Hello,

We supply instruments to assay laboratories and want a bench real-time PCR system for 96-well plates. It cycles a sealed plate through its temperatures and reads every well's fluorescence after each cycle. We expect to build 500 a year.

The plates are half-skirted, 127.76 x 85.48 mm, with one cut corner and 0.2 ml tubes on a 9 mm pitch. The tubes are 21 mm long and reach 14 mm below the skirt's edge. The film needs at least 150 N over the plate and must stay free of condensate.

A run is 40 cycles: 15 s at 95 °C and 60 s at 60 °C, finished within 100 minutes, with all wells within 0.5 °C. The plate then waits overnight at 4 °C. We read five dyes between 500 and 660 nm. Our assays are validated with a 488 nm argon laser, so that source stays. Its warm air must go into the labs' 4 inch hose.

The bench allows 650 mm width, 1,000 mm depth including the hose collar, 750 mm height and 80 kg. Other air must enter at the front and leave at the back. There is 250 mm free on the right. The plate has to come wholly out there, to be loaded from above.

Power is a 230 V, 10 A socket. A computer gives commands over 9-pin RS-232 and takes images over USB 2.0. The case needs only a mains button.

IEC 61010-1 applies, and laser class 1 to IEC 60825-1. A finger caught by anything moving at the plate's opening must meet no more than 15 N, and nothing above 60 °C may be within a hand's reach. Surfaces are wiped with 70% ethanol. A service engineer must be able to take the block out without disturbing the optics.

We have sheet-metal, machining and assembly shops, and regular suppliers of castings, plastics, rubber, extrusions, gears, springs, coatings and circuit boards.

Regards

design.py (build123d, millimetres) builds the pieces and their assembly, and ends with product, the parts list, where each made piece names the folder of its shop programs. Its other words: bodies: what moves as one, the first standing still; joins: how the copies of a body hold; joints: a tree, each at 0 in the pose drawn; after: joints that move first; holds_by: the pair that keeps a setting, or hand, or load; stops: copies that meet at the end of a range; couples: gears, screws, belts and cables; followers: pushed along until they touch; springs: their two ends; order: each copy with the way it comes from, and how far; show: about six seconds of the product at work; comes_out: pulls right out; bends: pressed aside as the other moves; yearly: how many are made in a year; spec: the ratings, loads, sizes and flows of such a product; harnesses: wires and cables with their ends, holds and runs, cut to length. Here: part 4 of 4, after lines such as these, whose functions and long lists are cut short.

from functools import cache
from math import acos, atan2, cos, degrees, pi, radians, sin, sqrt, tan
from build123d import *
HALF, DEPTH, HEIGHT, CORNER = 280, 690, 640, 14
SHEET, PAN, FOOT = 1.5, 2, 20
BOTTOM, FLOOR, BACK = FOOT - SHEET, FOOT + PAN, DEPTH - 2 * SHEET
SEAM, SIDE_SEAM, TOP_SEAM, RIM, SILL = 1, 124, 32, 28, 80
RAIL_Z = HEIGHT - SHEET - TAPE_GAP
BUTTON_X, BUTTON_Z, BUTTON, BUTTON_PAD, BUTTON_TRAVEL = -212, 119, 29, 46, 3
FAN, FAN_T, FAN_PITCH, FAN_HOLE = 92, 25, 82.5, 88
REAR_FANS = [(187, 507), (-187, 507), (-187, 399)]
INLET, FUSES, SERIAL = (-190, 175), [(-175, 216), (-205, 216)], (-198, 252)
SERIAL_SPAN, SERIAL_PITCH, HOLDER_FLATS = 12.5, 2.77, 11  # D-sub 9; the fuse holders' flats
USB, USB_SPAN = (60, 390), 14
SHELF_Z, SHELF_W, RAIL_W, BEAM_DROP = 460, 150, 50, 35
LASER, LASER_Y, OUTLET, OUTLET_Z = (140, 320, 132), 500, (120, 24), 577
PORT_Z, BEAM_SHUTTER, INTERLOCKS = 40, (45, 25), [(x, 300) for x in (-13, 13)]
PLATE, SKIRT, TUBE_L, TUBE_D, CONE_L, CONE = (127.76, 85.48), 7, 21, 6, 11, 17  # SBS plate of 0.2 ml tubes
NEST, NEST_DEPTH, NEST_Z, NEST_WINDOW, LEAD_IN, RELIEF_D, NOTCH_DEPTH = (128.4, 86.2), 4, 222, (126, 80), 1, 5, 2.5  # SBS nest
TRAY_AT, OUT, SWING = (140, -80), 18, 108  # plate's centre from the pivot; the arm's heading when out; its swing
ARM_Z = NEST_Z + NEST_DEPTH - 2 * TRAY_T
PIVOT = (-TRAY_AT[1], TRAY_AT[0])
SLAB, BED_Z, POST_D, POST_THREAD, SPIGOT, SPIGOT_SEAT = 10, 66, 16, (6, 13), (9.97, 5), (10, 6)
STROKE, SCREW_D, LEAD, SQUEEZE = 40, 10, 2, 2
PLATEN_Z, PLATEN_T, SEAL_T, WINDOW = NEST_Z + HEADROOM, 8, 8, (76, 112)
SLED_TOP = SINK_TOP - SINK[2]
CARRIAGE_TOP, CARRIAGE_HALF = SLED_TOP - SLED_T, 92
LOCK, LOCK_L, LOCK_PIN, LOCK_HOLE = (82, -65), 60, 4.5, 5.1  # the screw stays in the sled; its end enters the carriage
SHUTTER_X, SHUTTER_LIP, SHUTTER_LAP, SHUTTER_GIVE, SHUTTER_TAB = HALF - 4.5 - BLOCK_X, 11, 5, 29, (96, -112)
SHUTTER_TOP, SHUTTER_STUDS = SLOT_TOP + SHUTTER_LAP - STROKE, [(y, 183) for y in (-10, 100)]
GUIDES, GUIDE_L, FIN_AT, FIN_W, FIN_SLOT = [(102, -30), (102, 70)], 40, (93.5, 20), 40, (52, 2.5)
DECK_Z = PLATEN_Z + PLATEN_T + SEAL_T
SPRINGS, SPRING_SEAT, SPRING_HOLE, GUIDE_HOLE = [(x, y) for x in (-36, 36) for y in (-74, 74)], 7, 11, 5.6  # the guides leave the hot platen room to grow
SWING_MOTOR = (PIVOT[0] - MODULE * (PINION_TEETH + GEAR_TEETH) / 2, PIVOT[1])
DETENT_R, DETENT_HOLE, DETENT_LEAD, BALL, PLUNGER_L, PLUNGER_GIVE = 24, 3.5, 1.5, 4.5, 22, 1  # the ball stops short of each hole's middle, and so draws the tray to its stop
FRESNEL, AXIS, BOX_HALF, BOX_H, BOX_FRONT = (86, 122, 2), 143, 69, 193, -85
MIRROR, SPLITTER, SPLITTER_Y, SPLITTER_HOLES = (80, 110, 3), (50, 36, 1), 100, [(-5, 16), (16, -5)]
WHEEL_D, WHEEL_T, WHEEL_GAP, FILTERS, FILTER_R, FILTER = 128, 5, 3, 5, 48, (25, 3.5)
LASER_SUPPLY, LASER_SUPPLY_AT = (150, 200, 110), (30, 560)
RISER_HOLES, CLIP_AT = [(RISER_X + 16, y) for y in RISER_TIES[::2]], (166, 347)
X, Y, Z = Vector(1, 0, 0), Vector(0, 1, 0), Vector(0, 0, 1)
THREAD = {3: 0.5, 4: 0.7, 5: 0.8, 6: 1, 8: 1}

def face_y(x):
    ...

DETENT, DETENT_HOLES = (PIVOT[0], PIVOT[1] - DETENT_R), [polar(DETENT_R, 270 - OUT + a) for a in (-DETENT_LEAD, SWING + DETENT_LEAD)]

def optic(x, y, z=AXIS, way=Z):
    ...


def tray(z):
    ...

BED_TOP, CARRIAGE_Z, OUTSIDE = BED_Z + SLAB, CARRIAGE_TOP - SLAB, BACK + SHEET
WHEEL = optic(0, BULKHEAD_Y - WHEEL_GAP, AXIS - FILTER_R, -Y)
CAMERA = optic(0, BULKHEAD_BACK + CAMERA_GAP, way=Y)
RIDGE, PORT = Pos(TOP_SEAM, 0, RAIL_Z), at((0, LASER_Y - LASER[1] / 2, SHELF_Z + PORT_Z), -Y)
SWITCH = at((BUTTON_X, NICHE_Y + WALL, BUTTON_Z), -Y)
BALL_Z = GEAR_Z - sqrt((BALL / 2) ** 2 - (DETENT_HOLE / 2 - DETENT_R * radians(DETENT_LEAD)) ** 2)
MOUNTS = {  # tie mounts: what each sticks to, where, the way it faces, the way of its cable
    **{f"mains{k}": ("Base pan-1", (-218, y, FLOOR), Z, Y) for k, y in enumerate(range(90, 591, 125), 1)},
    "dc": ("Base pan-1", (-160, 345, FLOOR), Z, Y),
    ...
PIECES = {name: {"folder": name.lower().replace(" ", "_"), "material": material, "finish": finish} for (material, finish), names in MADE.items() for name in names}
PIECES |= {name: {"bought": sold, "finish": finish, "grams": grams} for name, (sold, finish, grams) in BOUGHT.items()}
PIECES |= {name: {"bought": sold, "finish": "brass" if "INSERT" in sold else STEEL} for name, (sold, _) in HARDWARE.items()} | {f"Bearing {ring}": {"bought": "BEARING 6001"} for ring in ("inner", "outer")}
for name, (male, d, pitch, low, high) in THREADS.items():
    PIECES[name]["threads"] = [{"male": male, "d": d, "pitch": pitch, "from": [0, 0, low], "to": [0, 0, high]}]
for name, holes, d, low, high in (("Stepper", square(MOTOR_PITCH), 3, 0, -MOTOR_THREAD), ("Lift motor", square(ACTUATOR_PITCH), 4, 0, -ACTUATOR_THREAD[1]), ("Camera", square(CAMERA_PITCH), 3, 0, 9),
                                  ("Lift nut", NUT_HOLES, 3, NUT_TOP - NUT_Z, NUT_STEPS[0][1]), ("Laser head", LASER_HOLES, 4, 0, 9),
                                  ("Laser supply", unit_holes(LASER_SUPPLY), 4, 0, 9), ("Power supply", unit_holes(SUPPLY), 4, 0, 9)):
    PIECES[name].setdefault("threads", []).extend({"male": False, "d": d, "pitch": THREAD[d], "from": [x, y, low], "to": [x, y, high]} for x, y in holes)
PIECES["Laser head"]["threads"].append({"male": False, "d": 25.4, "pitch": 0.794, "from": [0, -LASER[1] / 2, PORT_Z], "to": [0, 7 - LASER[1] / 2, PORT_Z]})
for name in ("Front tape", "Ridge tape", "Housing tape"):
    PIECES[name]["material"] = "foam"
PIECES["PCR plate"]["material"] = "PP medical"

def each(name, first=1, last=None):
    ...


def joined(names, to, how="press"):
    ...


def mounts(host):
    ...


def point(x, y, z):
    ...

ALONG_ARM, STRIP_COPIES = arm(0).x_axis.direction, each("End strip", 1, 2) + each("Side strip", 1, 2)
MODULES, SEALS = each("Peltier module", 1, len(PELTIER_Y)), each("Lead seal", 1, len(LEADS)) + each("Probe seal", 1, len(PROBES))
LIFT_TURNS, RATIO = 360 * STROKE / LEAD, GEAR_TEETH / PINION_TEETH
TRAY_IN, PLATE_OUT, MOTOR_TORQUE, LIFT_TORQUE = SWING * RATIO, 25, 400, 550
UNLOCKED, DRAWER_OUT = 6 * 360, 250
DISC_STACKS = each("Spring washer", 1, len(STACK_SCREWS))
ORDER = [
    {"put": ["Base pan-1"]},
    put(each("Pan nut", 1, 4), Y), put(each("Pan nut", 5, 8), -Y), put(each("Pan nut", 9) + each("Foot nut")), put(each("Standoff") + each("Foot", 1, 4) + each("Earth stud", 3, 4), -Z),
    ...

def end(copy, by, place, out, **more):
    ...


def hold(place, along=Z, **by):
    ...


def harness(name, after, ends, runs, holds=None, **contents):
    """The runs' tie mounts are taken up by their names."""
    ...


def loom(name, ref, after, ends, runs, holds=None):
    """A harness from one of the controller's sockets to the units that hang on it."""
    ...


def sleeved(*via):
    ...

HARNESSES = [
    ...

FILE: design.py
    loom("Rear", "J7", "Panel screw-4", {
        "fan1": end("Fan-1", "spade 2.8", (REAR_FANS[0][0] + 30, BACK - 8, REAR_FANS[0][1] - FAN / 2), -Z, row=X, pitch=8),
        **{f"fan{k}": end(f"Fan-{k}", "spade 2.8", (x + FAN / 2, BACK - 8, z - 30), X, row=Z, pitch=8) for k, (x, z) in enumerate(REAR_FANS[1:], 2)},
        "serial": end("Serial socket-1", "solder", (SERIAL[0], OUTSIDE - 8, SERIAL[1]), -Y, pins={str(k): [SERIAL[0] + SERIAL_PITCH * (k - 3), OUTSIDE - 8, SERIAL[1] + 1.42] for k in (2, 3, 5)}),
        "standby": end("Laser supply-1", "JST XH 2", (-20, LASER_SUPPLY_AT[1] - LASER_SUPPLY[1] / 2, 50), -Y, row=X),
        "beam": end("Beam shutter-1", "JST PH 2", (PORT * Pos(-BEAM_SHUTTER[0] / 2, 0, 15)).position, -X, row=Y)},
        [["J7", 130, "floor1"], ["floor1", 100, "standby"], sleeved("floor1", 127, "floor2", 127, "floor3", 145, "rear1", 85, "rear2"), ["rear2", 145, "serial"], ["rear2", 87, "rear3"],
         ["rear3", 85, "fan3"], ["rear3", 125, "rear4", 65, "fan2"], ["rear4", 80, "shelf1", 132, "shelf2", 132, "shelf3", 100, "beam"], sleeved("rear3", 143, "rear5", 140, "clip", 120, "fan1")],
        {"clip": hold((CLIP_AT[0], BACK - 3, CLIP_AT[1] + 10), X, by="Cable clip-1")}),
    harness("Interlock", "Panel screw-4", {  # either cover, taken off, opens the laser's own loop
        "head": end("Laser head-1", "JST XH 2", (TOP_SEAM, LASER_Y - LASER[1] / 2, SHELF_Z + 100), -Y, row=X),
        **{side: end(f"Cover switch-{k}", "solder", (RIDGE * Pos(*INTERLOCKS[k - 1], -24)).position, -Z, row=Y, pitch=4) for k, side in ((1, "left"), (2, "right"))}},
        [["head", 43, "fork"], ["fork", 39, "left"], ["fork", 39, "right"]], {"fork": hold((TOP_SEAM, INTERLOCKS[0][1], RAIL_Z - 60))},
        wires=[[net, a, b, "AWG24 yellow", 0.1] for net, a, b in (("LOOP1", "head.1", "left.1"), ("LOOP2", "left.2", "right.1"), ("LOOP3", "right.2", "head.2"))]),
    harness("USB", "Panel screw-4", {
        "camera": end("Camera-1", "USB-B", (CAMERA * Pos(-15, 15, 70)).position, Y, row=X), "panel": end("USB socket-1", "USB-A", (USB[0], OUTSIDE - 22, USB[1]), -Y, row=X)},
        [["camera", 175, "panel"]], cables=[{"kind": "USB cable", "d": 4, "from": "camera", "to": "panel", "amps": 0.1}]),
    harness("Laser", "Panel screw-4", {
        "supply": end("Laser supply-1", "M23", (70, 560, FLOOR + LASER_SUPPLY[2]), Z), "head": end("Laser head-1", "M23", (LASER[0] / 2, 560, SHELF_Z + 40), X)},
        [["supply", 400, [205, 560, 420], "head"]], cables=[{"kind": "laser umbilical cable", "d": 11, "from": "supply", "to": "head", "amps": 10}]),
    harness("Fibre", "Panel screw-4", {
        "head": end("Beam shutter-1", "SMA", (PORT * Pos(0, 0, BEAM_SHUTTER[1])).position, -Y), "optics": end("Beam expander-1", "SMA", optic(-BOX_HALF - 25, SPLITTER_Y).position, -X)},
        [["head", 130, "fibre", 295, [-125, 255, 437], "optics"]], cables=[{"kind": "fibre", "d": 3, "from": "head", "to": "optics"}]),
]

product = {
    "name": "Real-time PCR system, 96-well block",
    "yearly": 500,
    "pieces": PIECES,
    "bodies": {
        "frame": ["Base pan-1"],
        "pinion": ["Stepper shaft-1", "Pinion-1", "Motor set screw-1"],
        "tray": ["Swing shaft-1", "Gear-1", "Stop pin-1", "Arm hub-1", "Tray arm-1", "Plate adapter-1", *STRIP_COPIES, *each("Bearing inner", 1, 2),
                 *each("Shaft set screw"), *each("Hub screw"), "Hub dowel-1", *each("Adapter screw")],
        "ball": ["Detent ball-1"],
        "plate": ["PCR plate-1"],
        "lead screw": ["Lead screw-1"],
        "lift": ["Carriage-1", "Lift nut-1", "Nut sleeve-1", "Bush-1", "Slotted bush-1", "Apron-1", "Socket bracket-1", "Drawer socket-1", "Fan duct-1", "Sink fan-1", "Fan guard-4",
                 *mounts("Carriage-1"), *mounts("Fan duct-1"), *each("Drawer rail", 1, 2), *[c for name in ("Angle screw", "Connector screw", "Connector nut") for c in each(name, 3)],
                 *[c for name in ("Flange screw", "Rail screw", "Apron screw", "Duct nut", "Duct screw", "Sink fan screw") for c in each(name)]],
        "drawer": ["Sled-1", "Heat sink-1", "Sample block-1", "Stack frame-1", "Sink gasket-1", "Block gasket-1", "Block probe-1", "Block fuse-1", "Sink probe-1", "Cut-out-1",
                   "Plug bracket-1", "Drawer plug-1", *MODULES, *SEALS, *DISC_STACKS, *each("Sink screw"), *each("Stack screw"), *each("Frame screw"),
                   *[c for name in ("Angle screw", "Connector screw", "Connector nut", "Guide screw") for c in each(name, 1, 2)]],
        "lock": ["Lock screw-1"],
        "shutter": ["Shutter-1", "Shutter bracket-1", *each("Shutter stud"), *each("Shutter nut")],
        "platen": ["Platen-1", "Cover heater-1", *each("Shoulder screw", 1, 4)],
        "wheel": ["Stepper shaft-2", "Filter wheel-1", "Motor set screw-2", "Flag screw-1", *each("Emission filter", 1, FILTERS)],
        "button": ["Switch plunger-1", "Power button-1"],
    },
    "joins": [
        *joined(each("Pan nut") + each("Foot nut") + each("Standoff") + each("Earth stud", 3, 4), "Base pan-1"), *joined(each("Shelf nut"), "Shelf-1"), *joined(each("Rail nut"), "Ridge rail-1"),
        *joined(each("Cover nut") + each("Earth stud", 1, 2), "Rear panel-1"), *joined([*each("Cover stud"), "Earth stud-5"], "Front frame-1"), *joined(each("Hood nut"), "Hood wall-1"),
        *joined(each("Duct nut"), "Fan duct-1"), *joined(each("Panel insert"), "Front panel-1"), *joined(each("Riser nut"), "Cable bracket-1"),
        *joined(["Bush-1", "Slotted bush-1"], "Carriage-1", "glue"), ["Bearing outer-1", "Bed-1", "glue"], ["Bearing outer-2", "Deck-1", "glue"],  # retaining compound
        *joined(each("Bearing inner", 1, 2), "Swing shaft-1"), ["Hub dowel-1", "Arm hub-1", "press"], *joined(each("Shutter stud"), "Shutter-1"),
        ["Stop pin-1", "Gear-1", "press"], ["Power button-1", "Switch plunger-1", "press"],
        *joined(["Hood floor-1", "Hood top-1"], "Hood wall-1", "weld"), ["Collar-1", "Hood top-1", "weld"], ["Housing side-1", "Optical housing-1", "weld"],  # TIG, dressed; the housing's own seam and relief are welded shut too
        ["Lintel-1", "Right cover-1", "weld"],  # spot welds
        ["Front tape-1", "Front frame-1", "glue"], ["Ridge tape-1", "Ridge rail-1", "glue"], ["Lens seal-1", "Bulkhead-1", "glue"],
        *joined(STRIP_COPIES, "Plate adapter-1", "glue"), *joined(["Light seal-1", "Fresnel lens-1", "Housing tape-1"], "Deck-1", "glue"), ["Cover heater-1", "Platen-1", "glue"],
        *joined(each("Emission filter", 1, FILTERS), "Filter wheel-1", "glue"), *joined(["Block probe-1", "Block fuse-1"], "Sample block-1", "glue"), *joined(SEALS, "Stack frame-1", "glue"),
        ["Fold mirror-1", "Mirror plate-1", "glue"], ["Dichroic splitter-1", "Splitter mount-1", "glue"],  # elastic optical cement
        *[[f"Tie mount-{k}", mount[0], "glue"] for k, mount in enumerate(MOUNTS.values(), 1)],
    ],
    "joints": [
        {"name": "swing motor", "type": "hinge", "on": "frame", "moves": "pinion", "at": point(*SWING_MOTOR, BED_Z), "axis": [0, 0, 1], "range": [0, TRAY_IN]},  # held by motor current
        {"name": "swing", "type": "hinge", "on": "frame", "moves": "tray", "at": point(*PIVOT, ARM_Z), "axis": [0, 0, 1], "range": [-SWING, 0], "holds_by": ["Detent ball-1", "Gear-1"]},
        {"name": "detent", "type": "slide", "on": "frame", "moves": "ball", "at": point(*DETENT, BALL_Z), "axis": [0, 0, -1], "range": [0, PLUNGER_GIVE]},
        {"name": "plate", "type": "slide", "on": "tray", "moves": "plate", "at": list(tray(NEST_Z).position), "axis": [0, 0, 1], "range": [0, PLATE_OUT], "comes_out": True},
        {"name": "lift motor", "type": "hinge", "on": "frame", "moves": "lead screw", "at": point(0, 0, BED_Z), "axis": [0, 0, -1], "range": [0, LIFT_TURNS], "after": {"swing motor": TRAY_IN}},  # no latch: the controller waits for the tray's sensor
        {"name": "lift", "type": "slide", "on": "frame", "moves": "lift", "at": point(0, 0, CARRIAGE_Z), "axis": [0, 0, 1], "range": [0, STROKE]},
        {"name": "drawer", "type": "slide", "on": "lift", "moves": "drawer", "at": point(0, 0, CARRIAGE_TOP), "axis": [1, 0, 0], "range": [0, DRAWER_OUT], "comes_out": True, "after": {"lock": UNLOCKED}},
        {"name": "lock", "type": "screw", "on": "drawer", "moves": "lock", "at": point(*LOCK, SLED_TOP), "axis": [0, 0, 1], "pitch": THREAD[5], "range": [0, 2 * UNLOCKED], "comes_out": True},
        {"name": "shutter", "type": "slide", "on": "drawer", "moves": "shutter", "at": point(*FIN_AT, SLED_TOP), "axis": [0, 0, -1], "range": [0, SHUTTER_GIVE]},
        {"name": "platen", "type": "slide", "on": "frame", "moves": "platen", "at": point(0, 0, PLATEN_Z), "axis": [0, 0, 1], "range": [0, SEAL_T / 2]},
        {"name": "filter", "type": "hinge", "on": "frame", "moves": "wheel", "at": list(WHEEL.position), "axis": [0, 1, 0]},  # held by motor current
        {"name": "button", "type": "slide", "on": "frame", "moves": "button", "at": list(SWITCH.position), "axis": [0, 1, 0], "range": [0, BUTTON_TRAVEL]},
    ],
    "stops": [
        {"joint": "swing", "at": 0, "between": ["Stop pin-1", "Bed-1"]}, {"joint": "swing", "at": -SWING, "between": ["Tray arm-1", "Tray stop-1"]},
        {"joint": "drawer", "at": 0, "between": ["Sled-1", "Drawer rail-1"]}, {"joint": "lock", "at": 0, "between": ["Lock screw-1", "Sled-1"]},
        {"joint": "shutter", "at": 0, "between": ["Shutter bracket-1", "Guide screw-1"]}, {"joint": "shutter", "at": SHUTTER_GIVE, "between": ["Shutter bracket-1", "Sled-1"]},
        {"joint": "lift", "at": 0, "between": ["Bush-1", "Guide rod-1"]}, {"joint": "lift", "at": STROKE, "between": ["Bush-1", "Rod clip-1"]},
        {"joint": "platen", "at": 0, "between": ["Shoulder screw-1", "Deck-1"]},
        *[{"joint": "button", "at": a, "between": ["Switch plunger-1", "Power switch-1"]} for a in (0, BUTTON_TRAVEL)],
    ],
    "couples": [{"follows": "swing", "drive": "swing motor", "ratio": -1 / RATIO, "between": ["Gear-1", "Pinion-1"]},
                {"follows": "lift", "drive": "lift motor", "ratio": LEAD / 360, "between": ["Lift nut-1", "Lead screw-1"]}],
    "followers": [{"joint": "plate", "between": ["PCR plate-1", "Sample block-1"], "toward": -1}, {"joint": "platen", "between": ["Platen-1", "PCR plate-1"], "toward": -1},
                  {"joint": "detent", "between": ["Detent ball-1", "Gear-1"], "toward": -1}],
    "bends": [["Light seal-1", "Platen-1"], ["Light seal-1", "Cover heater-1"]],
    "springs": [
        *[{"copy": f"Cover spring-{k}", "from": ["platen", point(x, y, DECK_Z - SEAL_T)], "to": ["frame", point(x, y, DECK_Z + SPRING_SEAT)]} for k, (x, y) in enumerate(SPRINGS, 1)],
        *[{"copy": f"Shutter spring-{k}", "from": ["drawer", point(x, y, SLED_TOP)], "to": ["shutter", point(x, y, SLED_TOP + GUIDE_L - SHEET)]} for k, (x, y) in enumerate(GUIDES, 1)],
    ],
    "spec": {
        "size": [None, None, HEIGHT], "volts": 230, "watts": 1800, "range_c": [4, 105], "hot": {"Cover heater-1": 105, "Sample block-1": 100},
        "wetted": ["PCR plate-1"], "meets": ["water", "ethanol"],
        "mates": [["Plate adapter-1", "SBS nest"], ["Sample block-1", "tube 0.2 hole"], ["Sample block-1", "pitch 9"], ["Platen-1", "pitch 9"],
                  ["PCR plate-1", "SBS plate"], ["PCR plate-1", "wells 96"]],
        "work": [{"drive": "swing motor", "by": "motor", "out": "swing", "travel": SWING, "newtons": 500, "rated": MOTOR_TORQUE},
                 {"drive": "lift motor", "by": "motor", "out": "lift", "travel": STROKE, "newtons": 300, "rated": LIFT_TORQUE}],
        "acts": [
            {"act": "key press", "joint": "button", "from": 0, "to": BUTTON_TRAVEL, "grip": "Power button-1", "at": [BUTTON_X, face_y(BUTTON_X) + 0.5, BUTTON_Z], "hold": "Base pan-1",
             "by": ["spring and latch inside the bought switch"], "curve": [[0, 1.5], [2.2, 4], [2.6, 3], [BUTTON_TRAVEL, 5]], "source": "worked"},
            *[{"act": act, "joint": "plate", "from": a, "to": b, "grip": "PCR plate-1", "at": list((tray(NEST_Z) * Pos(0, -PLATE[1] / 2, SKIRT - 2)).position), "hold": "Plate adapter-1",
               "by": ["its weight"], "curve": [[a, force], [b, force]], "source": "worked"} for act, a, b, force in (("plate in nest", PLATE_OUT, 0, -0.25), ("lift", 0, PLATE_OUT, 0.25))],
            {"act": "drawer", "joint": "drawer", "from": 0, "to": DRAWER_OUT, "grip": "Shutter-1", "at": point(SHUTTER_X - SHEET / 2 - SHUTTER_LIP, GUIDES[0][1] / 2, SHUTTER_TOP - SHEET / 2), "hold": "Base pan-1",
             "by": [["Sled-1", "Carriage-1"], "contacts of the bought connector"], "curve": [[0, 30], [6, 28], [9, 8], [DRAWER_OUT, 8]], "source": "worked"},
        ],
    },
    "order": ORDER,
    "harnesses": HARNESSES,
    "show": [{"move": {"button": BUTTON_TRAVEL}, "seconds": 0.3}, {"move": {"swing motor": TRAY_IN}, "seconds": 1.5}, {"move": {"lift motor": LIFT_TURNS}, "seconds": 1},
             {"move": {"filter": 360}, "seconds": 1}, {"move": {"lift motor": 0}, "seconds": 1}, {"move": {"swing motor": 0}, "seconds": 1.5}],
}
